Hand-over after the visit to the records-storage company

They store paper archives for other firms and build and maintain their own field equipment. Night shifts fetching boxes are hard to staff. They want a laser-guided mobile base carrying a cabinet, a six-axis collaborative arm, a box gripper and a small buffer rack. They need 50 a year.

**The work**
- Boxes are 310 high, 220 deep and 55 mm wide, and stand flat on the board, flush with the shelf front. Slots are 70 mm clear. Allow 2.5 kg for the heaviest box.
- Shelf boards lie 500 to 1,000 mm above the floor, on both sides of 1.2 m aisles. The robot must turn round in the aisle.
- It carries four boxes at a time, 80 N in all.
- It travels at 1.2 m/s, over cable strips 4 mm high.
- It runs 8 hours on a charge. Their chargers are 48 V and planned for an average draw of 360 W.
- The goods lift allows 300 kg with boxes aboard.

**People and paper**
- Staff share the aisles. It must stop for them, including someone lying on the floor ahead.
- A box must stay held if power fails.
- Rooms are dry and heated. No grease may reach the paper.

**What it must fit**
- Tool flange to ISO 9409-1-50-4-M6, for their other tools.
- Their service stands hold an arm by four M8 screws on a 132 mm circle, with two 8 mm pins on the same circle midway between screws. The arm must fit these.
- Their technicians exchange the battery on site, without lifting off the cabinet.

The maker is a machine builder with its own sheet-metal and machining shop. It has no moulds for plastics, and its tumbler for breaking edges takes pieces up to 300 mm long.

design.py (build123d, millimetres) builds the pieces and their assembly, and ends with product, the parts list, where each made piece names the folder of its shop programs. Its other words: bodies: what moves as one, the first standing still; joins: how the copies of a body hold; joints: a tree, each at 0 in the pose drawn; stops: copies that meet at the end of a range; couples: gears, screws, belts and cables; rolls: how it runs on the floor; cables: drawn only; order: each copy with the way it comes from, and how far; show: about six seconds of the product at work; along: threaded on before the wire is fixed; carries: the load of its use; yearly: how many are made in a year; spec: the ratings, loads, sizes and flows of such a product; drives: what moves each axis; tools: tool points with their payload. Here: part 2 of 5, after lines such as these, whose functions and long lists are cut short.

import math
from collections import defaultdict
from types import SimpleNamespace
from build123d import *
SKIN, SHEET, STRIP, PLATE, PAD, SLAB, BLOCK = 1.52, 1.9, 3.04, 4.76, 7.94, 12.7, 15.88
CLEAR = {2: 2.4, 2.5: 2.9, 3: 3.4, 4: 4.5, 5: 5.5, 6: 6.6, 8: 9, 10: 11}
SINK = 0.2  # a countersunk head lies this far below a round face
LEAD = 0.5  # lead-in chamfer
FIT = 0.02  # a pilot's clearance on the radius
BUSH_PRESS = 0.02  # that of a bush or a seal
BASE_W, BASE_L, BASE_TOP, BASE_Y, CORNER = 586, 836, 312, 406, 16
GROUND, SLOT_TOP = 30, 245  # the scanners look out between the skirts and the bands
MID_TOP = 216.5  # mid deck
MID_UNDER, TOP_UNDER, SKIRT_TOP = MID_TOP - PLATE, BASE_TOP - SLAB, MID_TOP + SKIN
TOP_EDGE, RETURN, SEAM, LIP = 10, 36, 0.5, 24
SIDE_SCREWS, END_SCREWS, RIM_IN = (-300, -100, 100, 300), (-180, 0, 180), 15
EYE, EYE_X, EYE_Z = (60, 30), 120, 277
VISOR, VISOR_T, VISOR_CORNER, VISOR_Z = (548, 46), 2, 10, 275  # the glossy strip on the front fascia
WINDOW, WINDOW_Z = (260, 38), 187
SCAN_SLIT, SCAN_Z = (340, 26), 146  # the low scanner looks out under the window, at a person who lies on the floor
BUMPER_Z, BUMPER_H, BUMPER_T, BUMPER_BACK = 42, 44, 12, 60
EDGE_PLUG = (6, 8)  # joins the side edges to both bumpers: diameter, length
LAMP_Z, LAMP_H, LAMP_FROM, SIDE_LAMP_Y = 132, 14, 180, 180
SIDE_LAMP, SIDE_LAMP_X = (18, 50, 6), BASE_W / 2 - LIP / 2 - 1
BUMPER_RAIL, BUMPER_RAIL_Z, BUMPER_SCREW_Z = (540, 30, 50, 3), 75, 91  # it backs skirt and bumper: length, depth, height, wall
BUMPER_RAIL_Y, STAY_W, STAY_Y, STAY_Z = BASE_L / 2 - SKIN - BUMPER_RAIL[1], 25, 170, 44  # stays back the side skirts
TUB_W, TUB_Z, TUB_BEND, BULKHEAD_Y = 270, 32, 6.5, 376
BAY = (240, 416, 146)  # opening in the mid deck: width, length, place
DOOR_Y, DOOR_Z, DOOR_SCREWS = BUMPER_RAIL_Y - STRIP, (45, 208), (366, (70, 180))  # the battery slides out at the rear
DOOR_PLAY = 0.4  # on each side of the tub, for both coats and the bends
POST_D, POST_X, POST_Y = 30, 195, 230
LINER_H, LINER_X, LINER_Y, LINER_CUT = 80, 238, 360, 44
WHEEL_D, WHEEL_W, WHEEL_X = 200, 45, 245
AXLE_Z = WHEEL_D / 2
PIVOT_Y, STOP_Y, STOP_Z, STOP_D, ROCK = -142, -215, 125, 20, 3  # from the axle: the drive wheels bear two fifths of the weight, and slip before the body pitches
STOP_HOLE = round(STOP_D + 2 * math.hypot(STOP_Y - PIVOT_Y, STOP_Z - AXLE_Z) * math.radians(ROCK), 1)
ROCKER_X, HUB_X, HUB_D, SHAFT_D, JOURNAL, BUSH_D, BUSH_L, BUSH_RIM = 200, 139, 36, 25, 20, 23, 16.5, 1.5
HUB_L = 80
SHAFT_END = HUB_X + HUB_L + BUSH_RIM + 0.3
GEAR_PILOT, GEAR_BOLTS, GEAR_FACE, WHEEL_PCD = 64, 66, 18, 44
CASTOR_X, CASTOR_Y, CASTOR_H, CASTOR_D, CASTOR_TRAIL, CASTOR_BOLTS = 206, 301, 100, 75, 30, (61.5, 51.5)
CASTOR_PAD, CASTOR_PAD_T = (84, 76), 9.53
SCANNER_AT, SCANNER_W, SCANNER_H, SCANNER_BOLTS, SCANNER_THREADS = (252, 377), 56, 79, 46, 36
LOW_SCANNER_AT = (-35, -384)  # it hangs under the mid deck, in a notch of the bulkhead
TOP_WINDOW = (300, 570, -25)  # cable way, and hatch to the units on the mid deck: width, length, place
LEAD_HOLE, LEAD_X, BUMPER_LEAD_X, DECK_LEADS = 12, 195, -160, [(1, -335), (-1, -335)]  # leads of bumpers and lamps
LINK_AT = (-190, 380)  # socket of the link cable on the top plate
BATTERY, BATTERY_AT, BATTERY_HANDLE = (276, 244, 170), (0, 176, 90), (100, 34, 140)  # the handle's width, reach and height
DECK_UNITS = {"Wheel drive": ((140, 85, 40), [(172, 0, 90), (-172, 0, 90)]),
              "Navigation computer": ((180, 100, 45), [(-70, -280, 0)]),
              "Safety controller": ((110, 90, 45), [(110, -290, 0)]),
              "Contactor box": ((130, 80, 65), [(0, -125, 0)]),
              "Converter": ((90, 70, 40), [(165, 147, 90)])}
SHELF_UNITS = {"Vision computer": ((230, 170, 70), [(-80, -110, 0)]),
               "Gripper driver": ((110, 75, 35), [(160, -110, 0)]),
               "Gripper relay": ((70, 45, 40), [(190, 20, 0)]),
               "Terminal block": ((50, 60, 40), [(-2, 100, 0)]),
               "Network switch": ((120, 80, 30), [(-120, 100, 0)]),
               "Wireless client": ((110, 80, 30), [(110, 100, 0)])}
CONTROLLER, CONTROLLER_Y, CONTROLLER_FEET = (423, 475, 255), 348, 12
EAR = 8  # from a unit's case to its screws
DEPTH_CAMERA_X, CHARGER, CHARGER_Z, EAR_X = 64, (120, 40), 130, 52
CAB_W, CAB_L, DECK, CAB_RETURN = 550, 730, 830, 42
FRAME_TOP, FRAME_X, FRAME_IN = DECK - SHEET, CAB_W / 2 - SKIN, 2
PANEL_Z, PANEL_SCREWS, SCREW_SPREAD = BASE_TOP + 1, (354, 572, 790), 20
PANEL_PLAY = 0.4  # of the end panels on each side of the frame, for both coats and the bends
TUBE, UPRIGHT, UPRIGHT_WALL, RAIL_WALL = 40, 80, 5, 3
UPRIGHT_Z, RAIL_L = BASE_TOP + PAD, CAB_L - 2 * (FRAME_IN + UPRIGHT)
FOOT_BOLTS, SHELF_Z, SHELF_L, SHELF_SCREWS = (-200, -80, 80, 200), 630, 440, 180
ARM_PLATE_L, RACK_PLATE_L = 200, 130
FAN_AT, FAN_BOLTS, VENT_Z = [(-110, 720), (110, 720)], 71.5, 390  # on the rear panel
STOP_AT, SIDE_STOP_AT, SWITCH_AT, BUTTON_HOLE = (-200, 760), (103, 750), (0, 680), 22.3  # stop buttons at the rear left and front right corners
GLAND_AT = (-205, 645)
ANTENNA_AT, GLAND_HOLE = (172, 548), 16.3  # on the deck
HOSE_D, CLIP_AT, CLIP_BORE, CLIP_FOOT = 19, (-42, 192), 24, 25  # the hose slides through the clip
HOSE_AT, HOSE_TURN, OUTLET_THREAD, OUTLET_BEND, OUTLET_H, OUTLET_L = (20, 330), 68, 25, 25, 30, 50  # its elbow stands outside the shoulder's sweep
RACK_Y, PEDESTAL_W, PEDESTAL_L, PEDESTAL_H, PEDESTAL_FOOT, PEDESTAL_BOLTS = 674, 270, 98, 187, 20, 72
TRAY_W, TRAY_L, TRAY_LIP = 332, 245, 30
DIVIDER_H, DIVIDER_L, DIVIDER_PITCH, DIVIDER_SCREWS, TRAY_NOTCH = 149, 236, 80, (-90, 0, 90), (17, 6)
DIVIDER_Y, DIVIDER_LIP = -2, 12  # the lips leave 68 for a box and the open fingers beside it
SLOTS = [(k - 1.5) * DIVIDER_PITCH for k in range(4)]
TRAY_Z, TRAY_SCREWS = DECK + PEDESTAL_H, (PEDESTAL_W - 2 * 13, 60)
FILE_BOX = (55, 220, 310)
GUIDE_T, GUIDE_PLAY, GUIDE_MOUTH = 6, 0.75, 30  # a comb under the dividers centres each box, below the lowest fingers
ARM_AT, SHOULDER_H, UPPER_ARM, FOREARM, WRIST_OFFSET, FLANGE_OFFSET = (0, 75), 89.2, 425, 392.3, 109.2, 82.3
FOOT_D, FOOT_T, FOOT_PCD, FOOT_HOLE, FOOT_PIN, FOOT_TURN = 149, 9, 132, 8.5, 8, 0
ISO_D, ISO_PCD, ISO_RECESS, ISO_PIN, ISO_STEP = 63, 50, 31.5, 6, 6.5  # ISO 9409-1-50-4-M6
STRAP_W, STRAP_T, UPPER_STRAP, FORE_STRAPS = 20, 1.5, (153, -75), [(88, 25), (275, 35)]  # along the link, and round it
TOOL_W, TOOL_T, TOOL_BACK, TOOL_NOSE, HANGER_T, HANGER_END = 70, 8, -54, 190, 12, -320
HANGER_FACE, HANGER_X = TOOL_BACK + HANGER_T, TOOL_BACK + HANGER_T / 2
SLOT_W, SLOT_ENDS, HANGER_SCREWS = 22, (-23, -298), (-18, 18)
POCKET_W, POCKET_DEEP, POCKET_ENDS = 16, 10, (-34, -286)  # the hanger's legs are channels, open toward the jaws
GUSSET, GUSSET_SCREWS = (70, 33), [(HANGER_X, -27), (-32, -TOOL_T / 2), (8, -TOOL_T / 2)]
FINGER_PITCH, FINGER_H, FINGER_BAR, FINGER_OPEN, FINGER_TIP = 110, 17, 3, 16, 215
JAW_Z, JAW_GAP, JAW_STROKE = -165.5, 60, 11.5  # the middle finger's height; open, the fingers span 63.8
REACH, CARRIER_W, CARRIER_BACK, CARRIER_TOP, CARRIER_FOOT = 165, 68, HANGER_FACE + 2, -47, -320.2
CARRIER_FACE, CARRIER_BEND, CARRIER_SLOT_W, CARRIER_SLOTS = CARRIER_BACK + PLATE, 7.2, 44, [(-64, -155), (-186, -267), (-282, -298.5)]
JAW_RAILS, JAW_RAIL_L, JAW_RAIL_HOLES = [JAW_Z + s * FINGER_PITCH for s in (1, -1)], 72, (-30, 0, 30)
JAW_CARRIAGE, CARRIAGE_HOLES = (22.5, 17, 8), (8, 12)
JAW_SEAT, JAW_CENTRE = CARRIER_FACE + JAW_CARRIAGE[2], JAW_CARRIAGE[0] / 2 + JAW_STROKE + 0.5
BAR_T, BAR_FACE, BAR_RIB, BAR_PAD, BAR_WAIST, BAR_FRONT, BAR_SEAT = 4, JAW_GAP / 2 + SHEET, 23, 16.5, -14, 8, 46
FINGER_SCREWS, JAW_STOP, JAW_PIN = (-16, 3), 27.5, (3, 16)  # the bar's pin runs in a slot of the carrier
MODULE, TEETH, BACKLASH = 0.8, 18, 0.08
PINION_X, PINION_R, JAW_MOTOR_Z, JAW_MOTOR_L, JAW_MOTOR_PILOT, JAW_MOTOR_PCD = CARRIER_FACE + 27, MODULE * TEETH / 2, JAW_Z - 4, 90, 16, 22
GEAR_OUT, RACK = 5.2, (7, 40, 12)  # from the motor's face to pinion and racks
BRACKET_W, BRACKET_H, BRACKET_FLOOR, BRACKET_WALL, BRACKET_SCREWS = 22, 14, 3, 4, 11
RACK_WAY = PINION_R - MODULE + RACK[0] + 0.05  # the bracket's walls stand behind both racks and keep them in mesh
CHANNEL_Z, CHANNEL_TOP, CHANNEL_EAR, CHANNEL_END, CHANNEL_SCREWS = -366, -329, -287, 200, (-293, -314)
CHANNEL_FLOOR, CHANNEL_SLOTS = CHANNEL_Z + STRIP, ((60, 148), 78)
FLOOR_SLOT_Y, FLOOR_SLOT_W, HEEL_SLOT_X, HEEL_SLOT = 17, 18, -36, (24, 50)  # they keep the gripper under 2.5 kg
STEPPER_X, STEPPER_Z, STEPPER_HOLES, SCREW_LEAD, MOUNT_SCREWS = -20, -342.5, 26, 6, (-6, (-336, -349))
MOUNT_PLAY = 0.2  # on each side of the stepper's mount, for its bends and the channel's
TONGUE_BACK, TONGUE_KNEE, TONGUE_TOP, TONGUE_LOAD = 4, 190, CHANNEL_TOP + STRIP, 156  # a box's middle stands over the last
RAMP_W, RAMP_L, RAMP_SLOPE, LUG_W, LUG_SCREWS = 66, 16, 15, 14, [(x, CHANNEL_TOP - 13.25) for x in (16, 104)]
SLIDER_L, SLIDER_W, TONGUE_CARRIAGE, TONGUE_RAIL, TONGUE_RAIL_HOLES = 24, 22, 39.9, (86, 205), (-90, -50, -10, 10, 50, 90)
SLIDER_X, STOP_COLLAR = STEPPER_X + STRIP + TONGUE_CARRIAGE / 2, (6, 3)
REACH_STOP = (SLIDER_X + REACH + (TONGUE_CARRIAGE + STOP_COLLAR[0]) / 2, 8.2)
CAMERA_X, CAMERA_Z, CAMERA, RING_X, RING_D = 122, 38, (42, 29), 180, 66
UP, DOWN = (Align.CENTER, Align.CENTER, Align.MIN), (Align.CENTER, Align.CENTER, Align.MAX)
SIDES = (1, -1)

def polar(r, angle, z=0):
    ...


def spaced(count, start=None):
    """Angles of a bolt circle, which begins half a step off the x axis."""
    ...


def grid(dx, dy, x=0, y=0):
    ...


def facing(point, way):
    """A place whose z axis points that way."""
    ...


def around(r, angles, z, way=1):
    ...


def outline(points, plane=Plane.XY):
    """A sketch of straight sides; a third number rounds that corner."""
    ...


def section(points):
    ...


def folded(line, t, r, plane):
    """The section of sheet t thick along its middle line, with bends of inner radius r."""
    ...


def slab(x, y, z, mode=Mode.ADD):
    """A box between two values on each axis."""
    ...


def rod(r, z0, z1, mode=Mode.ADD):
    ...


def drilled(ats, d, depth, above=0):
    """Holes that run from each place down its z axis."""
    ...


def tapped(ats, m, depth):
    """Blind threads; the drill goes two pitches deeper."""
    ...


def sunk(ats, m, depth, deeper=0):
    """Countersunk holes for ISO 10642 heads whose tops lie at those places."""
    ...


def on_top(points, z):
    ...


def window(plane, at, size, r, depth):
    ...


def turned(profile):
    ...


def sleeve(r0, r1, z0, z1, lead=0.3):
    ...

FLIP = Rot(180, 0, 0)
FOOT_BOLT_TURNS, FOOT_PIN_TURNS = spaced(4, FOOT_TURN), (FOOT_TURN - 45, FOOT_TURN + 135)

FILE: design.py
def strap(tube):
    """A hook-and-loop strap round a tube and the hose, which lies at +x."""
    def loop(more):
        big, small, far = tube / 2 + more, HOSE_D / 2 + 0.5 + more, (tube + HOSE_D) / 2 + 0.5
        turn = math.degrees(math.acos((big - small) / far))
        with BuildSketch() as sketch:
            Circle(big)
            with Locations((far, 0)):
                Circle(small)
            a, b = polar(big, turn), polar(small, turn)
            Polygon((a[0], -a[1]), (far + b[0], -b[1]), (far + b[0], b[1]), a[:2], align=None)
        return sketch.sketch

    with BuildPart() as band:
        extrude(loop(STRAP_T), amount=STRAP_W / 2, both=True)
        extrude(loop(0), amount=STRAP_W / 2, both=True, mode=Mode.SUBTRACT)
    return band.part


# ---- Chassis, drawn about the point on the floor under the axle
def ears(size):
    """The screws of a bought unit that is bolted down by a flange at each end."""
    return grid(size[0] + 2 * EAR, size[1] - 3 * EAR) if size[1] > 100 else [(s * (size[0] / 2 + EAR), 0) for s in SIDES]


def unit_place(at, z):
    return Pos(at[0], at[1], z) * Rot(0, 0, at[2])


def unit_screws(units, z):
    return [unit_place(at, z) * Pos(*p) for size, ats in units.values() for at in ats for p in ears(size)]


def across(y, z):
    """A hole through the whole width."""
    return facing((BASE_W / 2, y, z), (1, 0, 0))


def battery_screws(z):
    """In the pack's rear flange; the front one lies under the stop."""
    return on_top([p for p in ears(BATTERY) if p[0] > 0], z)


def door_screws(out):
    return [facing((s * (TUB_W / 2 + out), DOOR_SCREWS[0], z), (s, 0, 0)) for s in SIDES for z in DOOR_SCREWS[1]]


def make_tub():
    x, z = (TUB_W - PLATE) / 2, TUB_Z + PLATE / 2
    with BuildPart() as tub:
        extrude(folded([(-x, MID_UNDER), (-x, z), (x, z), (x, MID_UNDER)], PLATE, TUB_BEND, Plane.XZ.offset(BUMPER_RAIL_Y)), amount=BUMPER_RAIL_Y + DOOR_Y - 4, dir=(0, 1, 0))
        window(Plane.YZ, [(0, AXLE_Z + 4)], (84, 92), 10, TUB_W)  # the drive motors swing in here
        drilled([across(PIVOT_Y, AXLE_Z)], SHAFT_D + 0.3, BASE_W)
        drilled([across(STOP_Y, STOP_Z)], STOP_D + 0.3, BASE_W)
        drilled([unit_place(BATTERY_AT, TUB_Z + PLATE) * at for at in battery_screws(0)], 4, PLATE)
        drilled(door_screws(0), 4, PLATE)
    return tub.part


def across_tub(top):
    x, low = TUB_W / 2 - PLATE, TUB_Z + PLATE
    return outline([(-x, low, TUB_BEND + 1), (x, low, TUB_BEND + 1), (x, top), (-x, top)])


def make_bulkhead():
    with BuildPart() as wall:
        extrude(across_tub(MID_UNDER), amount=PLATE, dir=(0, 0, 1))
        drilled(on_top([(DEPTH_CAMERA_X + s * EAR_X, WINDOW_Z) for s in SIDES], PLATE), 4, PLATE)
        drilled(on_top([(DEPTH_CAMERA_X, WINDOW_Z)], PLATE), 20, PLATE)  # the camera's lead
        window(Plane.XY, [(LOW_SCANNER_AT[0], MID_UNDER)], (SCANNER_W + 6, 2 * SCANNER_H + 8), 5, PLATE)
    return wall.part


def make_battery_stop():
    low = TUB_Z + PLATE
    with BuildPart() as bar:
        extrude(across_tub(low + 18), amount=PLATE, dir=(0, 0, 1))
        slab((2 - BATTERY[1] / 2, BATTERY[1] / 2 - 2), (low, low + 3), (0, PLATE), Mode.SUBTRACT)  # takes the pack's flange
    return bar.part


def make_battery_door():
    x, y, front = (TUB_W + STRIP) / 2 + DOOR_PLAY, DOOR_Y + STRIP / 2, DOOR_SCREWS[0] - 10
    with BuildPart() as door:
        extrude(folded([(-x, front), (-x, y), (x, y), (x, front)], STRIP, STRIP, Plane.XY.offset(DOOR_Z[0])), amount=DOOR_Z[1] - DOOR_Z[0], dir=(0, 0, 1))
        drilled(door_screws(DOOR_PLAY + STRIP), CLEAR[4], STRIP)
        drilled([facing((s * EAR_X, DOOR_Y + STRIP, CHARGER_Z), (0, 1, 0)) for s in SIDES], 3, STRIP)
        drilled([facing((0, DOOR_Y + STRIP, CHARGER_Z), (0, 1, 0))], 20, STRIP)  # the charging contacts' lead
    return door.part


def bumper_screws(inset=0):
    return [facing((x, inset - BASE_L / 2, BUMPER_SCREW_Z), (0, -1, 0)) for x in END_SCREWS]


def make_bumper_rail():
    long, deep, high, wall = BUMPER_RAIL
    with BuildPart() as rail:
        extrude(Plane.YZ * Pos(-BUMPER_RAIL_Y - deep / 2, BUMPER_RAIL_Z) * hollow_section(deep, high, wall), amount=long / 2, both=True)
        drilled(bumper_screws(SKIN), 4, wall)
        drilled(skirt_leads()[:1], 8, SKIN + deep)  # only the front one has a lead
    return rail.part


def make_skirt_stay():
    with BuildPart() as stay:
        slab((TUB_W / 2, BASE_W / 2 - SKIN), (-STAY_W / 2, STAY_W / 2), (0, PLATE))
    return stay.part


def rim_screws():
    """Screws of the skirts and of the bands."""
    return [(s * (BASE_W / 2 - RIM_IN), y) for s in SIDES for y in SIDE_SCREWS] + [(x, s * (BASE_L / 2 - RIM_IN)) for s in SIDES for x in END_SCREWS]


def deck_leads(z):
    return on_top([(s * LEAD_X, y) for s, y in DECK_LEADS], z)


def scanner_threads(z):
    return on_top([(s * SCANNER_THREADS / 2, 0) for s in SIDES], z)


def make_mid_deck():
    with BuildPart() as deck:
        with BuildSketch():
            RectangleRounded(BASE_W - 10, BASE_L - 10, CORNER - 4)
        extrude(amount=PLATE)
        window(Plane.XY, [(0, BAY[2])], BAY[:2], 12, PLATE)
        window(Plane.XY, [(0, -195)], (120, 40), 12, PLATE)
        drilled(on_top(rim_screws(), PLATE) + unit_screws(DECK_UNITS, PLATE), 4, PLATE)
        drilled(deck_leads(PLATE), LEAD_HOLE, PLATE)
        drilled([Pos(*LOW_SCANNER_AT) * at for at in scanner_threads(PLATE)], CLEAR[4], PLATE)
    return deck.part


def liner_leads():
    """On the liner's outer face: the holes of the scanner's lead, and of the displays' or the link's."""
    return [at * Pos(0, 0, SHEET / 2) for at in (facing((LINER_CUT / 2 - LINER_X, LINER_Y - LINER_CUT / 2, LINER_H - 16), (-1, 1, 0)),
                                                 *[facing((s * EYE_X, -LINER_Y, EYE_Z - MID_TOP), (0, -1, 0)) for s in SIDES])]


def make_slot_liner():
    x, y, c = LINER_X, LINER_Y, LINER_CUT
    with BuildPart() as liner:
        extrude(folded([(x - c - 2, -y), (-x, -y), (-x, y - c), (c - x, y)], SHEET, 2, Plane.XY), amount=LINER_H, dir=(0, 0, 1))
        drilled(liner_leads(), LEAD_HOLE, SHEET + 1, above=1)
        for s in SIDES:  # notches for the side lamps' leads
            slab((-x - 2, -x + 2), (s * SIDE_LAMP_Y - 4, s * SIDE_LAMP_Y + 4), (0, 8), Mode.SUBTRACT)
    return liner.part


def make_post():
    high = TOP_UNDER - MID_TOP
    with BuildPart() as post:
        Cylinder(POST_D / 2, high, align=UP)
        chamfer(post.edges().filter_by(GeomType.CIRCLE), LEAD)
        tapped([Pos(0, 0, high)], 8, 18)
    return post.part


def castor_plate(x0, x1):
    with BuildPart() as pad:
        extrude(outline([(x0, -CASTOR_PAD[1] / 2, 3), (x1, -CASTOR_PAD[1] / 2, 3), (x1, CASTOR_PAD[1] / 2, 3), (x0, CASTOR_PAD[1] / 2, 3)]), amount=CASTOR_PAD_T, dir=(0, 0, 1))
        drilled(on_top(grid(*CASTOR_BOLTS), CASTOR_PAD_T), 8, CASTOR_PAD_T)
    return pad.part


def make_castor_pad():
    return castor_plate(-CASTOR_PAD[0] / 2, CASTOR_PAD[0] / 2)


def make_castor_shelf():
    return castor_plate(TUB_W / 2 - CASTOR_X, CASTOR_PAD[0] / 2)


def make_castor_rib():
    x, low = TUB_W / 2, CASTOR_H + CASTOR_PAD_T
    with BuildPart() as rib:
        extrude(outline([(x, low), (CASTOR_X + 35, low), (CASTOR_X + 35, low + 15), (x + 25, MID_UNDER), (x, MID_UNDER)]), amount=PLATE, dir=(0, 0, 1))
    return rib.part


def cross_shaft_profile():
    step, r = HUB_X - BUSH_RIM - 0.3, JOURNAL / 2 - 0.025
    half = [(r, SHAFT_END, 1), (r, step), (SHAFT_D / 2, step, 0.3)]
    return [(0, -SHAFT_END), *[(p[0], -p[1], *p[2:]) for p in half], *half[::-1], (0, SHAFT_END)]


def make_cross_shaft():
    with BuildPart() as shaft:
        revolve(section(cross_shaft_profile()), Axis.Z)
        tapped([facing((0, 0, s * SHAFT_END), (0, 0, s)) for s in SIDES], 8, 18)
    return shaft.part


def make_stop_bar():
    with BuildPart() as bar:
        Cylinder(STOP_D / 2, 2 * (ROCKER_X + SLAB + 3))
    return bar.part


def make_rocker():
    """Drawn flat: x runs along the robot, y up."""
    pad, front, neck = CASTOR_H + CASTOR_PAD_T, -CASTOR_Y - CASTOR_PAD[1] / 2 + 8, -CASTOR_Y + CASTOR_PAD[1] / 2 + 7
    with BuildPart() as rocker:
        extrude(outline([(50, AXLE_Z - 50, 15), (50, AXLE_Z + 55, 15), (neck, AXLE_Z + 55, 40), (front, pad + 18, 5), (front, pad),
                         (neck, pad, 10), (STOP_Y, AXLE_Z - 12, 25), (PIVOT_Y, AXLE_Z - 38), (-50, AXLE_Z - 50, 30)]), amount=SLAB, dir=(0, 0, 1))
        drilled(on_top([(0, AXLE_Z)], SLAB), GEAR_PILOT + 0.3, SLAB)
        drilled(on_top(grid(GEAR_BOLTS, GEAR_BOLTS, 0, AXLE_Z), SLAB), CLEAR[8], SLAB)
        drilled(on_top([(PIVOT_Y, AXLE_Z)], SLAB), HUB_D + 0.3, SLAB)
        drilled(on_top([(STOP_Y, STOP_Z)], SLAB), STOP_HOLE, SLAB)
    return rocker.part


def rocker_hub_profile():
    return sleeve(BUSH_D / 2, HUB_D / 2, 0, HUB_L, LEAD)


def make_rocker_hub():
    return turned(rocker_hub_profile())


def make_rocker_bush():
    r = BUSH_D / 2 + BUSH_PRESS
    return turned([(JOURNAL / 2, -BUSH_RIM), (15, -BUSH_RIM), (15, 0), (r, 0), (r, BUSH_L - BUSH_RIM, 0.3), (JOURNAL / 2, BUSH_L - BUSH_RIM)])


def make_gearmotor():
    """z points out from the rocker's inner face."""
    with BuildPart() as case:
        slab((-42, 42), (-42, 42), (-14, 0))
        slab((-30, 30), (-30, 30), (-190, -60))
        chamfer(case.edges().filter_by(Axis.Z), 4)
        rod(38, -60, -14)
        rod(GEAR_PILOT / 2, 0, SLAB)
        rod(28.1, -20, SLAB, Mode.SUBTRACT)
        slab((-12, 12), (30, 40), (-185, -150))  # plugs
        drilled(on_top(grid(GEAR_BOLTS, GEAR_BOLTS), 0), 8, 14)
    return case.part


def make_gearmotor_output():
    with BuildPart() as flange:
        rod(28, -19.9, GEAR_FACE)
        rod(15, GEAR_FACE, GEAR_FACE + 6)
        drilled(around(WHEEL_PCD / 2, spaced(6), GEAR_FACE), 6, 14)
    return flange.part


def make_drive_wheel():
    near, r = WHEEL_X - WHEEL_W / 2 - ROCKER_X, WHEEL_D / 2
    far = near + WHEEL_W
    with BuildPart() as wheel:
        revolve(outline([(15.02, GEAR_FACE), (33, GEAR_FACE), (33, near + 4), (r - 22, near + 4), (r - 22, near), (r, near, 5), (r, far, 5), (r - 22, far),
                         (r - 22, near + 12, 4), (33, near + 12), (33, GEAR_FACE + 14), (15.02, GEAR_FACE + 14)], Plane.XZ), Axis.Z)
        drilled(around(WHEEL_PCD / 2, spaced(6), GEAR_FACE + 14), CLEAR[6], 14)
    return wheel.part


def make_castor_top():
    with BuildPart() as plate:
        with BuildSketch():
            RectangleRounded(77, 67, 6)
        extrude(amount=-2.5)
        drilled(on_top(grid(*CASTOR_BOLTS), 0), 8.2, 2.5)
        rod(22, -6.8, -2.5)
        rod(5, -14.2, -6.8)
        rod(7.4, -16.5, -14.2)
    return plate.part


def make_castor_fork():
    axle = CASTOR_D / 2 - CASTOR_H
    with BuildPart() as fork:
        extrude(outline([(-25, -11.5), (-25, -20), (CASTOR_TRAIL - 6, axle - 11, 8), (CASTOR_TRAIL + 13, axle - 6, 8), (25, -11.5)], Plane.YZ), amount=18.5, both=True)
        slab((-16, 16), (-60, 60), (-CASTOR_H, -14), Mode.SUBTRACT)
        rod(24, -11.5, -7)
        rod(5.1, -14, -7, Mode.SUBTRACT)
        with Locations(facing((0, CASTOR_TRAIL, axle), (1, 0, 0))):
            rod(4, -19, 19)
            rod(7, 18.5, 23.5)
            rod(7, -23.5, -18.5)
    return fork.part


def make_castor_wheel():
    r = CASTOR_D / 2
    half = [(4.1, 15.8), (9, 15.8), (9, 5), (25, 5), (25, 12.5), (r, 12.5, 4)]
    with BuildPart() as wheel:
        revolve(outline([*half, *[(p[0], -p[1], *p[2:]) for p in half[::-1]]], Plane.XZ), Axis.Z)
    return wheel.part


# ---- Covers of the base
def scanner_places():
    return [Pos(s * SCANNER_AT[0], -s * SCANNER_AT[1], TOP_UNDER) * FLIP for s in SIDES]


def frame_bolts():
    return [(x, y) for x in FOOT_BOLTS for y in (FRAME_IN + UPRIGHT / 2, CAB_L - FRAME_IN - UPRIGHT / 2)]


def controller_screws():
    return grid(CONTROLLER[0] + 2 * EAR, CONTROLLER[1] - 200, 0, CONTROLLER_Y)


def make_top_plate():
    with BuildPart() as plate:
        with BuildSketch():
            RectangleRounded(BASE_W, BASE_L, CORNER)
        extrude(amount=SLAB)
        fillet(plate.edges().group_by(Axis.Z)[-1], TOP_EDGE)
        window(Plane.XY, [(0, TOP_WINDOW[2])], TOP_WINDOW[:2], 15, SLAB)
        drilled(on_top(grid(2 * POST_X, 2 * POST_Y), SLAB), CLEAR[8], SLAB)
        drilled(on_top([(x, y - BASE_Y) for x, y in frame_bolts()], SLAB), 10, SLAB)
        drilled(on_top([(x, y - BASE_Y) for x, y in controller_screws()], SLAB), 6, SLAB)
        drilled(on_top([LINK_AT], SLAB), 16, SLAB)
        drilled([at for at in unit_screws(DECK_UNITS, SLAB) if abs(at.position.X) > TOP_WINDOW[0] / 2], CLEAR[10], SLAB)  # for a driver
        tapped([Pos(x, y) * FLIP for x, y in rim_screws()], 4, 8)
        tapped([Pos(0, 0, -TOP_UNDER) * at * Pos(s * SCANNER_BOLTS / 2, s * SCANNER_BOLTS / 2) for at in scanner_places() for s in SIDES], 4, 8)
    return plate.part


def wrap(grow, t, back, start=None):
    """The section of a cover that runs along the base's front end and round its corners."""
    x, y = BASE_W / 2 + grow - t / 2, -BASE_L / 2 - grow + t / 2
    left = [(-x, back - BASE_L / 2), (-x, y)] if start is None else [(start, y)]
    return folded([*left, (x, y), (x, back - BASE_L / 2)], t, CORNER + grow - t, Plane.XY)


def end_cover(low, top, half):
    """An end cover with a flange along its top; reliefs part the flange from the corners."""
    y, relief = -BASE_L / 2 + SKIN / 2, top - 3.5 * SKIN
    with BuildPart() as cover:
        extrude(Pos(0, 0, low) * wrap(0, SKIN, RETURN), amount=top - low, dir=(0, 0, 1))
        slab((-half - 2, half + 2), (y - 2, y + 2), (relief, top), Mode.SUBTRACT)
        extrude(folded([(y, relief), (y, top - SKIN / 2), (LIP - BASE_L / 2, top - SKIN / 2)], SKIN, SKIN, Plane.YZ), amount=half, both=True)
        drilled(on_top([(x, RIM_IN - BASE_L / 2) for x in END_SCREWS], top), CLEAR[4], SKIN)
    return cover.part


def skirt_leads():
    """Behind the bumper and the corner lamps."""
    return [facing((x, -BASE_L / 2, z), (0, -1, 0)) for x, z in ((BUMPER_LEAD_X, BUMPER_Z + BUMPER_H / 2), *[(s * LEAD_X, LAMP_Z + LAMP_H / 2) for s in SIDES])]


def make_front_skirt():
    with BuildPart() as skirt:
        add(end_cover(GROUND, SKIRT_TOP, BASE_W / 2 - RETURN))
        window(Plane.XZ.offset(BASE_L / 2), [(0, WINDOW_Z)], WINDOW, 4, 3)
        window(Plane.XZ.offset(BASE_L / 2), [(0, SCAN_Z)], SCAN_SLIT, 4, 3)
        drilled(skirt_leads(), 8, SKIN)
        drilled(bumper_screws(), CLEAR[4], SKIN)
    return skirt.part


def make_rear_skirt():
    with BuildPart() as skirt:
        add(end_cover(GROUND, SKIRT_TOP, BASE_W / 2 - RETURN))
        window(Plane.XZ.offset(BASE_L / 2), [(0, CHARGER_Z)], (CHARGER[0] - 28, CHARGER[1] + 2), 2, 3)
        drilled(bumper_screws(), CLEAR[4], SKIN)
    return skirt.part


def make_rear_fascia():
    return end_cover(SLOT_TOP, TOP_UNDER, END_SCREWS[-1] + RIM_IN)


def make_front_fascia():
    with BuildPart() as fascia:
        add(make_rear_fascia())
        window(Plane.XZ.offset(BASE_L / 2), [(s * EYE_X, EYE_Z) for s in SIDES], EYE, 2, 3)
    return fascia.part


def make_visor():
    with BuildPart() as visor:
        with BuildSketch():
            RectangleRounded(*VISOR, VISOR_CORNER)
            with Locations(*[(s * EYE_X, EYE_Z - VISOR_Z) for s in SIDES]):
                RectangleRounded(*EYE, 2, mode=Mode.SUBTRACT)
        extrude(amount=VISOR_T)
    return visor.part


def side_cover(low, top, half):
    """A side cover with a flange along its top."""
    x, relief, end = BASE_W / 2 - SKIN / 2, top - 3.5 * SKIN, BASE_L / 2 - RETURN - SEAM
    with BuildPart() as cover:
        slab((x - SKIN / 2, x + SKIN / 2), (-end, end), (low, top))
        slab((x - 2, x + 2), (-half - 2, half + 2), (relief, top), Mode.SUBTRACT)
        extrude(folded([(x, relief), (x, top - SKIN / 2), (BASE_W / 2 - LIP, top - SKIN / 2)], SKIN, SKIN, Plane.XZ), amount=half, both=True)
        drilled(on_top([(BASE_W / 2 - RIM_IN, y) for y in SIDE_SCREWS], top), CLEAR[4], SKIN)
    return cover.part


def make_side_skirt():
    x, z, end = BASE_W / 2 - SKIN / 2, GROUND + SKIN / 2, BASE_L / 2 - RETURN - SEAM
    with BuildPart() as skirt:
        extrude(folded([(x - 14, z), (x, z), (x, SKIRT_TOP - SKIN / 2), (BASE_W / 2 - LIP, SKIRT_TOP - SKIN / 2)], SKIN, SKIN, Plane.XZ), amount=end, both=True)
        drilled(on_top([(BASE_W / 2 - RIM_IN, y) for y in SIDE_SCREWS], SKIRT_TOP), CLEAR[4], SKIN)
    return skirt.part


def make_side_band():
    return side_cover(SLOT_TOP, TOP_UNDER, SIDE_SCREWS[-1] + RIM_IN)


def make_bumper():
    with BuildPart() as edge:
        extrude(wrap(BUMPER_T, BUMPER_T, BUMPER_BACK), amount=BUMPER_H, dir=(0, 0, 1))
        outer = [e for e in edge.edges() if abs(e.tangent_at(0.5).Z) < 0.1 and (e.center().Y < 1 - BASE_L / 2 - BUMPER_T or abs(e.center().X) > BASE_W / 2 + BUMPER_T - 1
                 or e.geom_type == GeomType.CIRCLE and e.radius > CORNER + 1)]
        chamfer(outer, 4)
        drilled([facing((s * (BASE_W + BUMPER_T) / 2, BUMPER_BACK - BASE_L / 2, BUMPER_H / 2), (0, 1, 0)) for s in SIDES], EDGE_PLUG[0] + 0.2, EDGE_PLUG[1] + 1)  # sockets
    return edge.part


def make_side_edge():
    """It closes a long side between the bumpers, and plugs into both."""
    x, y = BASE_W / 2, BASE_L / 2 - BUMPER_BACK - SEAM
    with BuildPart() as edge:
        slab((x, x + BUMPER_T), (-y, y), (0, BUMPER_H))
        chamfer(edge.edges().filter_by(Axis.Y).group_by(Axis.X)[-1], 4)
        with Locations(*[facing((x + BUMPER_T / 2, s * y, BUMPER_H / 2), (0, s, 0)) for s in SIDES]):
            rod(EDGE_PLUG[0] / 2, -1, EDGE_PLUG[1])
    return edge.part


def make_corner_lamp():
    with BuildPart() as lamp:
        extrude(wrap(2, 2, RETURN, LAMP_FROM), amount=LAMP_H / 2, both=True)
    return lamp.part


def pane(size, t, lap):
    """Fills a window in a cover and is bonded behind it; z points out."""
    with BuildPart() as glass:
        with BuildSketch():
            RectangleRounded(size[0] - 0.6, size[1] - 0.6, 4)
        extrude(amount=-SKIN)
        slab((-size[0] / 2 - 6, size[0] / 2 + 6), (-size[1] / 2 - lap, size[1] / 2 + lap), (-SKIN - t, -SKIN))
    return glass.part


def make_side_lamp():
    with BuildPart() as lamp:
        Box(*SIDE_LAMP, align=UP)
        fillet(lamp.edges().filter_by(Axis.Z), 4)
    return lamp.part


def make_scanner():
    with BuildPart() as scanner:
        with BuildSketch():
            RectangleRounded(SCANNER_W, SCANNER_W, 5)
        extrude(amount=4)
        revolve(section([(0, 4), (26, 4), (26, 52, 1), (23, 52), (21, SCANNER_H, 2), (0, SCANNER_H)]), Axis.Z)
        drilled([FLIP * at for at in scanner_threads(0)], 4, 8)
        drilled([Pos(s * SCANNER_BOLTS / 2, s * SCANNER_BOLTS / 2, 4) for s in SIDES], CLEAR[4], 4)
    return scanner.part


def bulkhead_unit(size, deep, m):
    """A unit that is screwed to a wall by two ears; z points out."""
    with BuildPart() as unit:
        slab((-EAR_X - EAR, EAR_X + EAR), (-EAR, EAR), (0, 4))
        slab((-size[0] / 2, size[0] / 2), (-size[1] / 2, size[1] / 2), (0, deep))
        chamfer(unit.edges().group_by(Axis.Z)[-1], 1.5)
        drilled([Pos(s * EAR_X, 0, 4) for s in SIDES], CLEAR[m], 4)
    return unit.part


def make_depth_camera():
    with BuildPart() as camera:
        add(bulkhead_unit((90, 25), 25, 4))
        drilled([Pos(x, 0, 25) for x in (-30, -8, 20, 34)], 9, 1)
    return camera.part


def make_charging_contacts():
    deep = BASE_L / 2 - DOOR_Y - STRIP
    with BuildPart() as block:
        add(bulkhead_unit((CHARGER[0] - 30, CHARGER[1]), deep, 3))
        for s in SIDES:
            slab((s * 8, s * 38), (-12, 12), (deep, deep + 3))
    return block.part


def electrical_unit(size, m=4, fins=True):
    """A cased unit on a flange, with cooling fins on top and a row of sockets on each side."""
    l, w, h = size
    with BuildPart() as unit:
        Box(l, w, h, align=UP)
        fillet(unit.edges().filter_by(Axis.Z), 3)
        slab((-l / 2 - 2 * EAR + 2, l / 2 + 2 * EAR - 2), (4 - w / 2, w / 2 - 4), (0, 2))
        drilled(on_top(ears(size), 2), CLEAR[m], 2)
        if fins:
            with Locations((0, 0, h)):
                with GridLocations(12, 1, int(l // 12) - 1, 1):
                    Box(6, w, 8, mode=Mode.SUBTRACT)
        with Locations((0, 0, h / 2)):
            with GridLocations(l / 4, w, 3, 2):
                Box(l / 6, 4, 10, mode=Mode.SUBTRACT)
    return unit.part


def make_battery():
    rear, (wide, reach, high) = BATTERY[0] / 2, BATTERY_HANDLE
    with BuildPart() as pack:
        add(electrical_unit(BATTERY, fins=False))
        extrude(folded([(rear, -wide / 2), (rear + reach, -wide / 2), (rear + reach, wide / 2), (rear, wide / 2)], 8, 6, Plane.XY.offset(high)), amount=7, both=True)
        slab((rear, rear + 20), (-70, -20), (40, 65))  # holder of the main fuse
    return pack.part


# ---- Cabinet
UPRIGHT_X, UPRIGHT_Y = FRAME_X - TUBE / 2, FRAME_IN + UPRIGHT / 2


def make_foot_bar():
    with BuildPart() as bar:
        with BuildSketch():
            RectangleRounded(2 * FRAME_X, UPRIGHT, 6)
        extrude(amount=PAD)
        drilled(on_top([(x, 0) for x in FOOT_BOLTS], PAD), CLEAR[10], PAD)
    return bar.part


def hollow_section(w, h, wall):
    with BuildSketch() as tube:
        RectangleRounded(w, h, 2 * wall)
        RectangleRounded(w - 2 * wall, h - 2 * wall, wall, mode=Mode.SUBTRACT)
    return tube.sketch


def make_frame_upright():
    with BuildPart() as upright:
        extrude(hollow_section(TUBE, UPRIGHT, UPRIGHT_WALL), amount=FRAME_TOP - UPRIGHT_Z)
        drilled([facing((TUBE / 2, s * SCREW_SPREAD, z - UPRIGHT_Z), (1, 0, 0)) for s in SIDES for z in PANEL_SCREWS], 5, UPRIGHT_WALL)
    return upright.part


def make_frame_rail():
    with BuildPart() as rail:
        extrude(hollow_section(TUBE, TUBE, RAIL_WALL), amount=RAIL_L / 2, both=True)
        drilled([facing((0, TUBE / 2, s * SHELF_SCREWS), (0, 1, 0)) for s in SIDES], 3, RAIL_WALL)
    return rail.part


def foot_holes(turns, z):
    return [Pos(*ARM_AT) * at for at in around(FOOT_PCD / 2, turns, z)]


def pedestal_bolts():
    return grid(PEDESTAL_W + PEDESTAL_FOOT + 4, PEDESTAL_BOLTS, 0, RACK_Y)


def make_arm_plate():
    with BuildPart() as plate:
        slab((TUBE - FRAME_X, FRAME_X - TUBE), (FRAME_IN, FRAME_IN + ARM_PLATE_L), (0, BLOCK))
        drilled(foot_holes(FOOT_BOLT_TURNS, BLOCK), 8, BLOCK)
        drilled(foot_holes(FOOT_PIN_TURNS, BLOCK), FOOT_PIN - FIT, BLOCK)
        drilled(on_top([ARM_AT], BLOCK), 50, BLOCK)
        drilled(on_top([CLIP_SCREW], BLOCK), 5, BLOCK)
    return plate.part


def make_rack_plate():
    with BuildPart() as plate:
        slab((TUBE - FRAME_X, FRAME_X - TUBE), (CAB_L - FRAME_IN - RACK_PLATE_L, CAB_L - FRAME_IN), (0, PAD))
        drilled(on_top(pedestal_bolts(), PAD), 5, PAD)
    return plate.part


CLIP_SCREW = (CLIP_AT[0], CLIP_AT[1] - CLIP_FOOT)


def make_deck():
    with BuildPart() as deck:
        with BuildSketch():
            with Locations((0, CAB_L / 2)):
                RectangleRounded(CAB_W, CAB_L, 2 * SKIN)
        extrude(amount=SHEET)
        drilled(foot_holes(FOOT_BOLT_TURNS + list(FOOT_PIN_TURNS), SHEET), CLEAR[8], SHEET)
        drilled(on_top([ARM_AT], SHEET), 50, SHEET)
        drilled(on_top([HOSE_AT], SHEET), OUTLET_THREAD + 0.3, SHEET)
        drilled(on_top([ANTENNA_AT], SHEET), GLAND_HOLE, SHEET)
        drilled(on_top([CLIP_SCREW, *pedestal_bolts()], SHEET), CLEAR[5], SHEET)
    return deck.part

def make_front_panel():
    x, y = FRAME_X + PANEL_PLAY + SKIN / 2, SKIN / 2
    with BuildPart() as panel:
        extrude(folded([(-x, CAB_RETURN), (-x, y), (x, y), (x, CAB_RETURN)], SKIN, SKIN, Plane.XY.offset(PANEL_Z)), amount=FRAME_TOP - PANEL_Z, dir=(0, 0, 1))
        drilled([across(UPRIGHT_Y - SCREW_SPREAD, z) for z in PANEL_SCREWS], CLEAR[5], BASE_W)
    return panel.part


def on_panel(x, z):
    """A place on the outside of the rear panel, as that piece is drawn."""
    return Plane((-x, 0, z), (1, 0, 0), (0, -1, 0)).location


def make_rear_panel():
    with BuildPart() as panel:
        add(make_front_panel())
        drilled([on_panel(*STOP_AT), on_panel(*SWITCH_AT)], BUTTON_HOLE, SKIN)
        drilled([on_panel(*GLAND_AT)], GLAND_HOLE, SKIN)
        drilled([on_panel(*at) * Pos(s * FAN_BOLTS / 2, s * FAN_BOLTS / 2) for at in FAN_AT for s in SIDES], CLEAR[4], SKIN)
        window(Plane.XZ, [(x, z + 9 * k) for x, fan in FAN_AT for z in (fan, VENT_Z) for k in range(-3, 4)], (58, 5), 2.4, 3)
    return panel.part


def make_side_panel():
    half = CAB_L / 2 - CAB_RETURN - SEAM
    with BuildPart() as panel:
        slab((-half, half), (PANEL_Z, FRAME_TOP), (0, SKIN))
        drilled(on_top([(s * (CAB_L / 2 - UPRIGHT_Y - SCREW_SPREAD), z) for s in SIDES for z in PANEL_SCREWS], SKIN), CLEAR[5], SKIN)
    return panel.part


SIDE_STOP = Pos(SIDE_STOP_AT[0] - CAB_L / 2, SIDE_STOP_AT[1], SKIN)


def make_right_panel():
    with BuildPart() as panel:
        add(make_side_panel())
        drilled([SIDE_STOP], BUTTON_HOLE, SKIN)
    return panel.part


def make_equipment_shelf():
    y, z = SHELF_L / 2, STRIP / 2
    with BuildPart() as shelf:
        extrude(folded([(-y, 18), (-y, z), (y, z), (y, 18)], STRIP, STRIP, Plane.YZ), amount=FRAME_X - 4, both=True)
        drilled(on_top(grid(2 * UPRIGHT_X, 2 * SHELF_SCREWS), STRIP), CLEAR[3], STRIP)
        drilled(unit_screws(SHELF_UNITS, STRIP), 3, STRIP)
    return shelf.part


def make_arm_controller():
    l, w, h = CONTROLLER
    with BuildPart() as case:
        slab((-l / 2, l / 2), (-w / 2, w / 2), (CONTROLLER_FEET, CONTROLLER_FEET + h))
        fillet(case.edges().filter_by(Axis.Z), 8)
        for x, y in controller_screws():
            slab((x - math.copysign(50, x), x + math.copysign(7, x)), (y - CONTROLLER_Y - 12, y - CONTROLLER_Y + 12), (0, CONTROLLER_FEET))
        drilled([Pos(x, y - CONTROLLER_Y, CONTROLLER_FEET) for x, y in controller_screws()], CLEAR[6], CONTROLLER_FEET)
        window(Plane.XZ.offset(w / 2), [(x, 60 + 14 * k) for x in (-130, 130) for k in range(8)], (90, 6), 2, 2)
    return case.part


def make_fan():
    with BuildPart() as fan:
        with BuildSketch():
            RectangleRounded(80, 80, 4)
            Circle(38, mode=Mode.SUBTRACT)
        extrude(amount=25)
        rod(16, 1, 24)
        with Locations((0, 0, 12)):
            with PolarLocations(27, 7):
                Box(23, 20, 1.2, rotation=(40, 0, 0))
        drilled(on_top(grid(FAN_BOLTS, FAN_BOLTS), 25), 4, 25)
    return fan.part


def panel_unit(head):
    """A 22 mm panel switch with that profile in front of the panel."""
    with BuildPart() as switch:
        revolve(outline([(0, -24), (11, -24), (11, 0), *head], Plane.XZ), Axis.Z)
        slab((-7, 7), (-7.5, 7.5), (-47, -24))  # contacts
    return switch.part


def make_stop_button():
    return panel_unit([(14.75, 0), (14.75, 11), (9, 11), (9, 20), (20, 20), (20, 39, 6), (0, 39)])


def make_main_switch():
    with BuildPart() as switch:
        add(panel_unit([(14.75, 0), (14.75, 11, 1), (0, 11)]))
        slab((-4, 4), (-14, 14), (11, 26))
    return switch.part


def make_gland():
    with BuildPart() as gland:
        revolve(section([(5.5, -8), (8, -8), (8, 0), (9.4, 0), (9.4, 7), (10.6, 7), (10.6, 19), (7.6, 25), (5.5, 25)]), Axis.Z)
        with BuildSketch():
            RegularPolygon(9.5, 6, major_radius=False)
            Circle(5.5, mode=Mode.SUBTRACT)
        extrude(amount=3.5)
    return gland.part


def lock_nut(m, flats):
    with BuildPart() as nut:
        with BuildSketch():
            RegularPolygon(flats / 2, 6, major_radius=False)
            Circle(m / 2, mode=Mode.SUBTRACT)
        extrude(amount=5)
    return nut.part


def make_hose_elbow():
    """It stands on its thread, and grips the hose at +x."""
    bore, foot = HOSE_D / 2 + 0.3, OUTLET_H - OUTLET_BEND
    with BuildPart() as fitting:
        with BuildSketch():
            RegularPolygon(15, 6, major_radius=False)
        extrude(amount=foot)
        rod(OUTLET_THREAD / 2, -10, 0)
        rod(bore, -10, foot, Mode.SUBTRACT)
        with BuildSketch(Plane.XY.offset(foot)):
            Circle(bore + 3)
            Circle(bore, mode=Mode.SUBTRACT)
        revolve(axis=Axis((OUTLET_BEND, 0, foot), (0, 1, 0)), revolution_arc=90)
        add(facing((0, 0, OUTLET_H), (1, 0, 0)) * turned([(bore, OUTLET_BEND), (bore + 5, OUTLET_BEND, 1), (bore + 5, OUTLET_L, 1), (bore, OUTLET_L, 1)]))
    return fitting.part


def make_antenna():
    with BuildPart() as puck:
        revolve(outline([(0, -12), (8, -12), (8, 0), (27, 0), (25, 20, 8), (0, 20)], Plane.XZ), Axis.Z)
    return puck.part


def grommet(hole, t):
    """A push-in grommet for sheet t thick; z points to its collar."""
    r, bore = hole / 2, hole / 2 - 2.5
    return turned([(bore, -t - 2), (r - 0.3, -t - 2), (r + 0.8, -t - 0.5), (r + 0.8, -t), (r, -t), (r, 0), (r + 3, 0), (r + 3, 2, 1), (bore, 2, 1)])


def make_rail_grommet():
    """It lines the bumper lead's way through both walls of the rail; z points to its collar."""
    r, long = 4 + BUSH_PRESS, BUMPER_RAIL[1]
    return turned([(2.5, -long), (r, -long, LEAD), (r, 0), (r + 2, 0), (r + 2, 1.5), (2.5, 1.5, LEAD)])


def make_hose_clip():
    """A ring with rolled edges on a foot, about the origin's screw; the hose runs along x."""
    r = CLIP_BORE / 2
    with BuildPart() as clip:
        slab((-6, 6), (-7, CLIP_FOOT), (0, 2))
        add(facing((0, CLIP_FOOT, r + 2), (1, 0, 0)) * turned(sleeve(r, r + 1.9, -6, 6, 0.7)))
        drilled([Pos(0, 0, 2)], CLEAR[5], 2)
    return clip.part


# ---- Buffer rack
def make_pedestal_side():
    x, z = (PEDESTAL_W - STRIP) / 2, STRIP / 2
    with BuildPart() as side:
        extrude(folded([(PEDESTAL_W / 2 + PEDESTAL_FOOT, z), (x, z), (x, PEDESTAL_H - z), (x - 22, PEDESTAL_H - z)], STRIP, STRIP, Plane.XZ), amount=PEDESTAL_L / 2 - SHEET, both=True)
        drilled(on_top([(x, y - RACK_Y) for x, y in pedestal_bolts() if x > 0], STRIP), CLEAR[5], STRIP)
        drilled(on_top([p for p in grid(*TRAY_SCREWS) if p[0] > 0], PEDESTAL_H), 3, STRIP)
    return side.part


def make_pedestal_face():
    with BuildPart() as face:
        slab((-PEDESTAL_W / 2, PEDESTAL_W / 2), (0, PEDESTAL_H), (0, SHEET))
    return face.part


def divider_places(z):
    """Four dividers turn their lips to the left; the last turns them to the right."""
    first = DIVIDER_LIP - TRAY_W / 2
    return [Pos(first + k * DIVIDER_PITCH, DIVIDER_Y, z) for k in range(4)] + [Pos(-first, DIVIDER_Y, z) * Rot(0, 0, 180)]


def divider_screws(z):
    return [Pos(4.5 - DIVIDER_LIP, y, z) for y in DIVIDER_SCREWS]


def make_tray():
    y, z = TRAY_L / 2, STRIP / 2
    with BuildPart() as tray:
        extrude(folded([(-y, z), (y + z, z), (y + z, TRAY_LIP)], STRIP, STRIP, Plane.YZ), amount=TRAY_W / 2, both=True)
        window(Plane.XY, [(x, -y) for x in SLOTS], (TRAY_NOTCH[0], 2 * TRAY_NOTCH[1]), 3, STRIP)
        sunk(on_top(grid(*TRAY_SCREWS), STRIP - SINK), 3, STRIP)
        drilled([at * screw for at in divider_places(STRIP) for screw in divider_screws(0)], 3, STRIP)
    return tray.part


def make_box_guide():
    front, half, mouth = DIVIDER_Y - DIVIDER_L / 2, FILE_BOX[0] / 2 + GUIDE_PLAY, (DIVIDER_PITCH - DIVIDER_LIP) / 2
    side = [(mouth, front), (half, front + GUIDE_MOUTH), (half, FILE_BOX[1] - DIVIDER_L / 2, 1)]
    with BuildPart() as comb:
        slab((-TRAY_W / 2, TRAY_W / 2), (front, front + DIVIDER_L), (0, GUIDE_T))
        for x in SLOTS:
            extrude(outline([(x + s * p[0], *p[1:]) for s in SIDES for p in side[::s]]), amount=GUIDE_T, dir=(0, 0, 1), mode=Mode.SUBTRACT)
        drilled([at * screw for at in divider_places(GUIDE_T) for screw in divider_screws(0)], CLEAR[3], GUIDE_T)
    return comb.part


def make_divider():
    x, y, low = -SHEET / 2, (DIVIDER_L - SHEET) / 2, 2 * SHEET + 1
    with BuildPart() as divider:
        extrude(folded([(-DIVIDER_LIP, -y), (x, -y), (x, y), (-DIVIDER_LIP, y)], SHEET, SHEET, Plane.XY.offset(low)), amount=DIVIDER_H - low, dir=(0, 0, 1))
        extrude(folded([(x, low), (x, SHEET / 2), (-DIVIDER_LIP, SHEET / 2)], SHEET, SHEET, Plane.XZ), amount=DIVIDER_L / 2 - 6, both=True)
        drilled(divider_screws(SHEET), CLEAR[3], SHEET)
    return divider.part


def make_file_box():
    with BuildPart() as box:
        Box(*FILE_BOX, align=UP)
        fillet(box.edges().filter_by(Axis.Z), 1.5)
    return box.part


# ---- Gripper
def on_carrier(y, z, out=0):
    return Plane((CARRIER_FACE + out, y, z), (0, 1, 0), (1, 0, 0)).location


JAW_DRIVE = Pos(PINION_X, 0, JAW_MOTOR_Z) * FLIP  # the motor's face; its shaft points down


def bracket_screws(out=0):
    """In the bracket's own frame, from behind the carrier."""
    return [facing((CARRIER_FACE - PINION_X - out, s * BRACKET_SCREWS / 2, BRACKET_H / 2), (-1, 0, 0)) for s in SIDES]


def shield_screws(out=0):
    """In the bracket's own frame, from the box's side."""
    return [facing((RACK_WAY + BRACKET_WALL + out, s * BRACKET_SCREWS / 2, BRACKET_H / 2), (1, 0, 0)) for s in SIDES]


def on_sides(points, out=0):
    return [facing((x, s * (TOOL_W / 2 + out), z), (0, s, 0)) for s in SIDES for x, z in points]


CHANNEL_POINTS = [(HANGER_X, z) for z in CHANNEL_SCREWS]
MOUNT_POINTS = [(MOUNT_SCREWS[0], z) for z in MOUNT_SCREWS[1]]
CAMERA_SCREWS, RING_SCREWS = [(CAMERA_X + s * 10, 0) for s in SIDES], [(RING_X, s * 10) for s in SIDES]


def make_tool_plate():
    with BuildPart() as plate:
        with BuildSketch():
            with Locations(((TOOL_BACK + TOOL_NOSE) / 2, 0)):
                RectangleRounded(TOOL_NOSE - TOOL_BACK, TOOL_W, 1)
        extrude(amount=-TOOL_T)
        window(Plane.XY, [(68, 0)], (64, 56), 8, TOOL_T)
        window(Plane.XY, [(CAMERA_X, s * 20) for s in SIDES], (34, 16), 7, TOOL_T)
        window(Plane.XY, [(157, 0)], (26, 56), 8, TOOL_T)
        drilled([Pos(0, 0, 0)], ISO_RECESS, TOOL_T)
        drilled(around(ISO_PCD / 2, spaced(4), 0), CLEAR[6], TOOL_T)
        drilled(around(ISO_PCD / 2, [0], 0), ISO_PIN - FIT, TOOL_T)
        drilled(on_top([(HANGER_X, y) for y in HANGER_SCREWS], 0), CLEAR[4], TOOL_T)
        drilled(on_top(CAMERA_SCREWS + RING_SCREWS, 0), CLEAR[3], TOOL_T)
        tapped(on_sides(GUSSET_SCREWS[1:]), 3, 7)
    return plate.part


def centring_ring_profile():
    return sleeve(11, ISO_RECESS / 2 - 0.01, -TOOL_T, 5, LEAD)


def make_centring_ring():
    return turned(centring_ring_profile())


def make_hanger():
    with BuildPart() as hanger:
        slab((TOOL_BACK, HANGER_FACE), (-TOOL_W / 2, TOOL_W / 2), (HANGER_END, -TOOL_T))
        with BuildSketch(Plane.YZ):
            with Locations((0, sum(SLOT_ENDS) / 2)):
                SlotOverall(SLOT_ENDS[0] - SLOT_ENDS[1], SLOT_W, rotation=90)
        extrude(amount=TOOL_BACK, mode=Mode.SUBTRACT)
        window(Plane.YZ.offset(HANGER_FACE), [(s * (TOOL_W + SLOT_W) / 4, sum(POCKET_ENDS) / 2) for s in SIDES], (POCKET_W, POCKET_ENDS[0] - POCKET_ENDS[1]), 7, POCKET_DEEP)
        tapped(on_top([(HANGER_X, y) for y in HANGER_SCREWS], -TOOL_T), 4, 10)
        tapped(on_sides(GUSSET_SCREWS[:1]), 3, 7)
        tapped(on_sides(CHANNEL_POINTS), 4, 10.5)
    return hanger.part


def make_jaw_carrier():
    x, z = CARRIER_BACK + PLATE / 2, CARRIER_FOOT + PLATE / 2
    with BuildPart() as carrier:
        extrude(folded([(x, CARRIER_TOP), (x, z), (SLIDER_X + SLIDER_L / 2, z)], PLATE, CARRIER_BEND, Plane.XZ), amount=CARRIER_W / 2, both=True)
        for top, low in CARRIER_SLOTS:
            window(Plane.YZ.offset(x), [(0, (top + low) / 2)], (CARRIER_SLOT_W, top - low), 8, PLATE)
        drilled([on_carrier(y, z) for y in JAW_RAIL_HOLES for z in JAW_RAILS], 2, PLATE)
        drilled([JAW_DRIVE * at for at in bracket_screws(PLATE)], CLEAR[3], PLATE)
        window(Plane.YZ.offset(x), [(s * (JAW_STOP - JAW_STROKE / 2), JAW_Z) for s in SIDES], (JAW_STROKE + JAW_PIN[0], 5), 1.5, PLATE)  # the jaws' stops
        drilled(on_top(SLIDER_SCREWS, CARRIER_FOOT + PLATE), CLEAR[3], PLATE)
    return carrier.part


def make_gusset():
    """Drawn flat: y is the tool's z."""
    with BuildPart() as gusset:
        extrude(outline([(TOOL_BACK, 0), (TOOL_BACK, -GUSSET[1]), (TOOL_BACK + 12, -GUSSET[1], 2), (TOOL_BACK + GUSSET[0], -TOOL_T, 2), (TOOL_BACK + GUSSET[0], 0)]), amount=STRIP, dir=(0, 0, 1))
        drilled(on_top(GUSSET_SCREWS, STRIP), CLEAR[3], STRIP)
    return gusset.part


def make_foot_channel():
    y, z = (TOOL_W + STRIP) / 2, CHANNEL_Z + STRIP / 2
    with BuildPart() as channel:
        extrude(folded([(-y, CHANNEL_EAR), (-y, z), (y, z), (y, CHANNEL_EAR)], STRIP, STRIP, Plane.YZ.offset(TOOL_BACK)), amount=CHANNEL_END - TOOL_BACK, dir=(1, 0, 0))
        extrude(outline([(TOOL_BACK + 20, CHANNEL_EAR), (-5, CHANNEL_TOP, 6), (CHANNEL_END, CHANNEL_TOP), (CHANNEL_END, CHANNEL_EAR)], Plane.XZ), amount=TOOL_W, both=True, mode=Mode.SUBTRACT)
        window(Plane.XZ, [(x, z) for x in CHANNEL_SLOTS[0] for z in (CHANNEL_TOP - 7, CHANNEL_TOP - 19.5)], (CHANNEL_SLOTS[1], 5), 2.4, TOOL_W)
        window(Plane.XY.offset(CHANNEL_Z), [(x, s * FLOOR_SLOT_Y) for x in CHANNEL_SLOTS[0] for s in SIDES], (CHANNEL_SLOTS[1] - 6, FLOOR_SLOT_W), 5, STRIP)
        window(Plane.XY.offset(CHANNEL_Z), [(HEEL_SLOT_X, 0)], HEEL_SLOT, 5, STRIP)
        drilled(on_sides(CHANNEL_POINTS, STRIP), CLEAR[4], STRIP)
        drilled(on_sides(MOUNT_POINTS + LUG_SCREWS, STRIP), CLEAR[3], STRIP)
        drilled(on_top([REACH_STOP, *[(TONGUE_RAIL[0] + x, 0) for x in TONGUE_RAIL_HOLES]], CHANNEL_FLOOR), 3, STRIP)
    return channel.part


def stepper_screws(x):
    return [facing((x, y, z), (1, 0, 0)) for y, z in grid(STEPPER_HOLES, STEPPER_HOLES, 0, STEPPER_Z)]


def make_stepper_mount():
    x, y = STEPPER_X + STRIP / 2, (TOOL_W - STRIP) / 2 - MOUNT_PLAY
    with BuildPart() as mount:
        extrude(folded([(2, -y), (x, -y), (x, y), (2, y)], STRIP, STRIP, Plane.XY.offset(STEPPER_Z)), amount=17.2, both=True)
        drilled([facing((STEPPER_X + STRIP, 0, STEPPER_Z), (1, 0, 0))], 22.3, STRIP)  # NEMA 14
        drilled(stepper_screws(STEPPER_X + STRIP), CLEAR[3], STRIP)
        drilled(on_sides(MOUNT_POINTS, -MOUNT_PLAY), 3, STRIP)
    return mount.part


SLIDER_Z, SLIDER_SCREWS, NUT_SEAT = CHANNEL_FLOOR + 10, grid(16, 15, SLIDER_X), 8.5


def nut_screws(x):
    return [facing((x, 0, STEPPER_Z + s * 7), (1, 0, 0)) for s in SIDES]


def make_slider():
    with BuildPart() as slider:
        slab((SLIDER_X - SLIDER_L / 2, SLIDER_X + SLIDER_L / 2), (-SLIDER_W / 2, SLIDER_W / 2), (SLIDER_Z, CARRIER_FOOT))
        drilled(on_top(SLIDER_SCREWS, CARRIER_FOOT), CLEAR[3], CARRIER_FOOT - SLIDER_Z)
        drilled([facing((SLIDER_X + SLIDER_L / 2, 0, STEPPER_Z), (1, 0, 0))], NUT_SEAT, SLIDER_L)
        tapped(nut_screws(SLIDER_X + SLIDER_L / 2), 3, 7)
    return slider.part


def make_tongue():
    """It lies on the channel's walls, with lugs inside them; its ramp ends below the shelf's edge, so that a box rides up."""
    z, y, shoulder, relief = CHANNEL_TOP + STRIP / 2, (TOOL_W - STRIP) / 2, TONGUE_KNEE - 4, TOOL_W / 2 - 2 * STRIP - 1
    run, drop = polar(RAMP_L, RAMP_SLOPE)[:2]
    with BuildPart() as tongue:
        slab((TONGUE_BACK, shoulder), (-TOOL_W / 2 - STRIP, TOOL_W / 2 + STRIP), (CHANNEL_TOP, TONGUE_TOP))
        extrude(folded([(shoulder, z), (TONGUE_KNEE, z), (TONGUE_KNEE + run, z - drop)], STRIP, STRIP, Plane.XZ), amount=RAMP_W / 2, both=True)
        for x, screw_z in LUG_SCREWS:
            for s in SIDES:
                slab((x - LUG_W / 2 - 5, x + LUG_W / 2 + 5), (s * relief, s * TOOL_W), (CHANNEL_TOP, TONGUE_TOP), Mode.SUBTRACT)
                extrude(folded([(s * relief, z), (s * y, z), (s * y, screw_z - 5)], STRIP, STRIP, Plane.YZ.offset(x)), amount=LUG_W / 2, both=True)
        window(Plane.XY.offset(z), [(0, 0)], (2 * (SLIDER_X + REACH + SLIDER_L / 2 + 2), SLIDER_W + 2), 2, STRIP)  # the slider runs here
        drilled(on_sides(LUG_SCREWS), 3, STRIP)
    return tongue.part


def on_bar(points, y):
    """Places on the right jaw's bar, about its middle; they face the other jaw."""
    return [facing((x, -y, z), (0, 1, 0)) for x, z in points]


def finger_screws(y):
    return on_bar([(x, k * FINGER_PITCH) for k in (-1, 0, 1) for x in FINGER_SCREWS], y)


def rack_threads():
    return [facing((RACK[0] / 2 - MODULE, BAR_FACE, z), (0, 1, 0)) for z in (RACK[2] / 4, 3 * RACK[2] / 4)]


def bar_place(side):
    """The left jaw's bar, at side 1, is the right one turned over."""
    return Pos(0, 0, JAW_Z) * Rot(90 + 90 * side, 0, 0)


def rack_place(side):
    return JAW_DRIVE * Rot(0, 0, 90 + 90 * side) * Pos(PINION_R, 0, GEAR_OUT)


def carriage_screws():
    return [facing((JAW_SEAT + BAR_T, y, z), (1, 0, 0)) for s in SIDES for y, z in grid(*CARRIAGE_HOLES, -JAW_CENTRE, s * FINGER_PITCH)]


BAR_PIN = facing((JAW_SEAT + BAR_T, -JAW_STOP, 0), (1, 0, 0))


def make_jaw_bar():
    """It has holes for either rack, so that one piece serves both jaws."""
    end, pad, outside = FINGER_PITCH + FINGER_H / 2, FINGER_PITCH - FINGER_H / 2, BAR_FACE + BAR_T
    half = [(BAR_FRONT, BAR_SEAT / 2, 1), (BAR_WAIST, BAR_SEAT / 2, 7), (BAR_WAIST, pad, 7), (BAR_FRONT, pad, 1), (BAR_FRONT, end, 1), (JAW_SEAT, end)]
    with BuildPart() as bar:
        extrude(outline([(p[0], s * p[1], *p[2:]) for s in SIDES for p in half[::s]], Plane.XZ.offset(outside)), amount=outside - BAR_PAD, dir=(0, 1, 0))
        slab((JAW_SEAT + BAR_T, BAR_FRONT), (-BAR_FACE, 0), (-end, end), Mode.SUBTRACT)
        slab((JAW_SEAT, BAR_FRONT), (-BAR_RIB, 0), (-pad, pad), Mode.SUBTRACT)
        drilled(carriage_screws(), CLEAR[2], BAR_T)
        drilled([BAR_PIN], JAW_PIN[0] - FIT, BAR_T)
        drilled(finger_screws(BAR_FACE), 3, BAR_T)
        drilled([bar_place(s).inverse() * rack_place(s) * at for s in SIDES for at in rack_threads()], CLEAR[3], 0, above=BAR_T)
    return bar.part
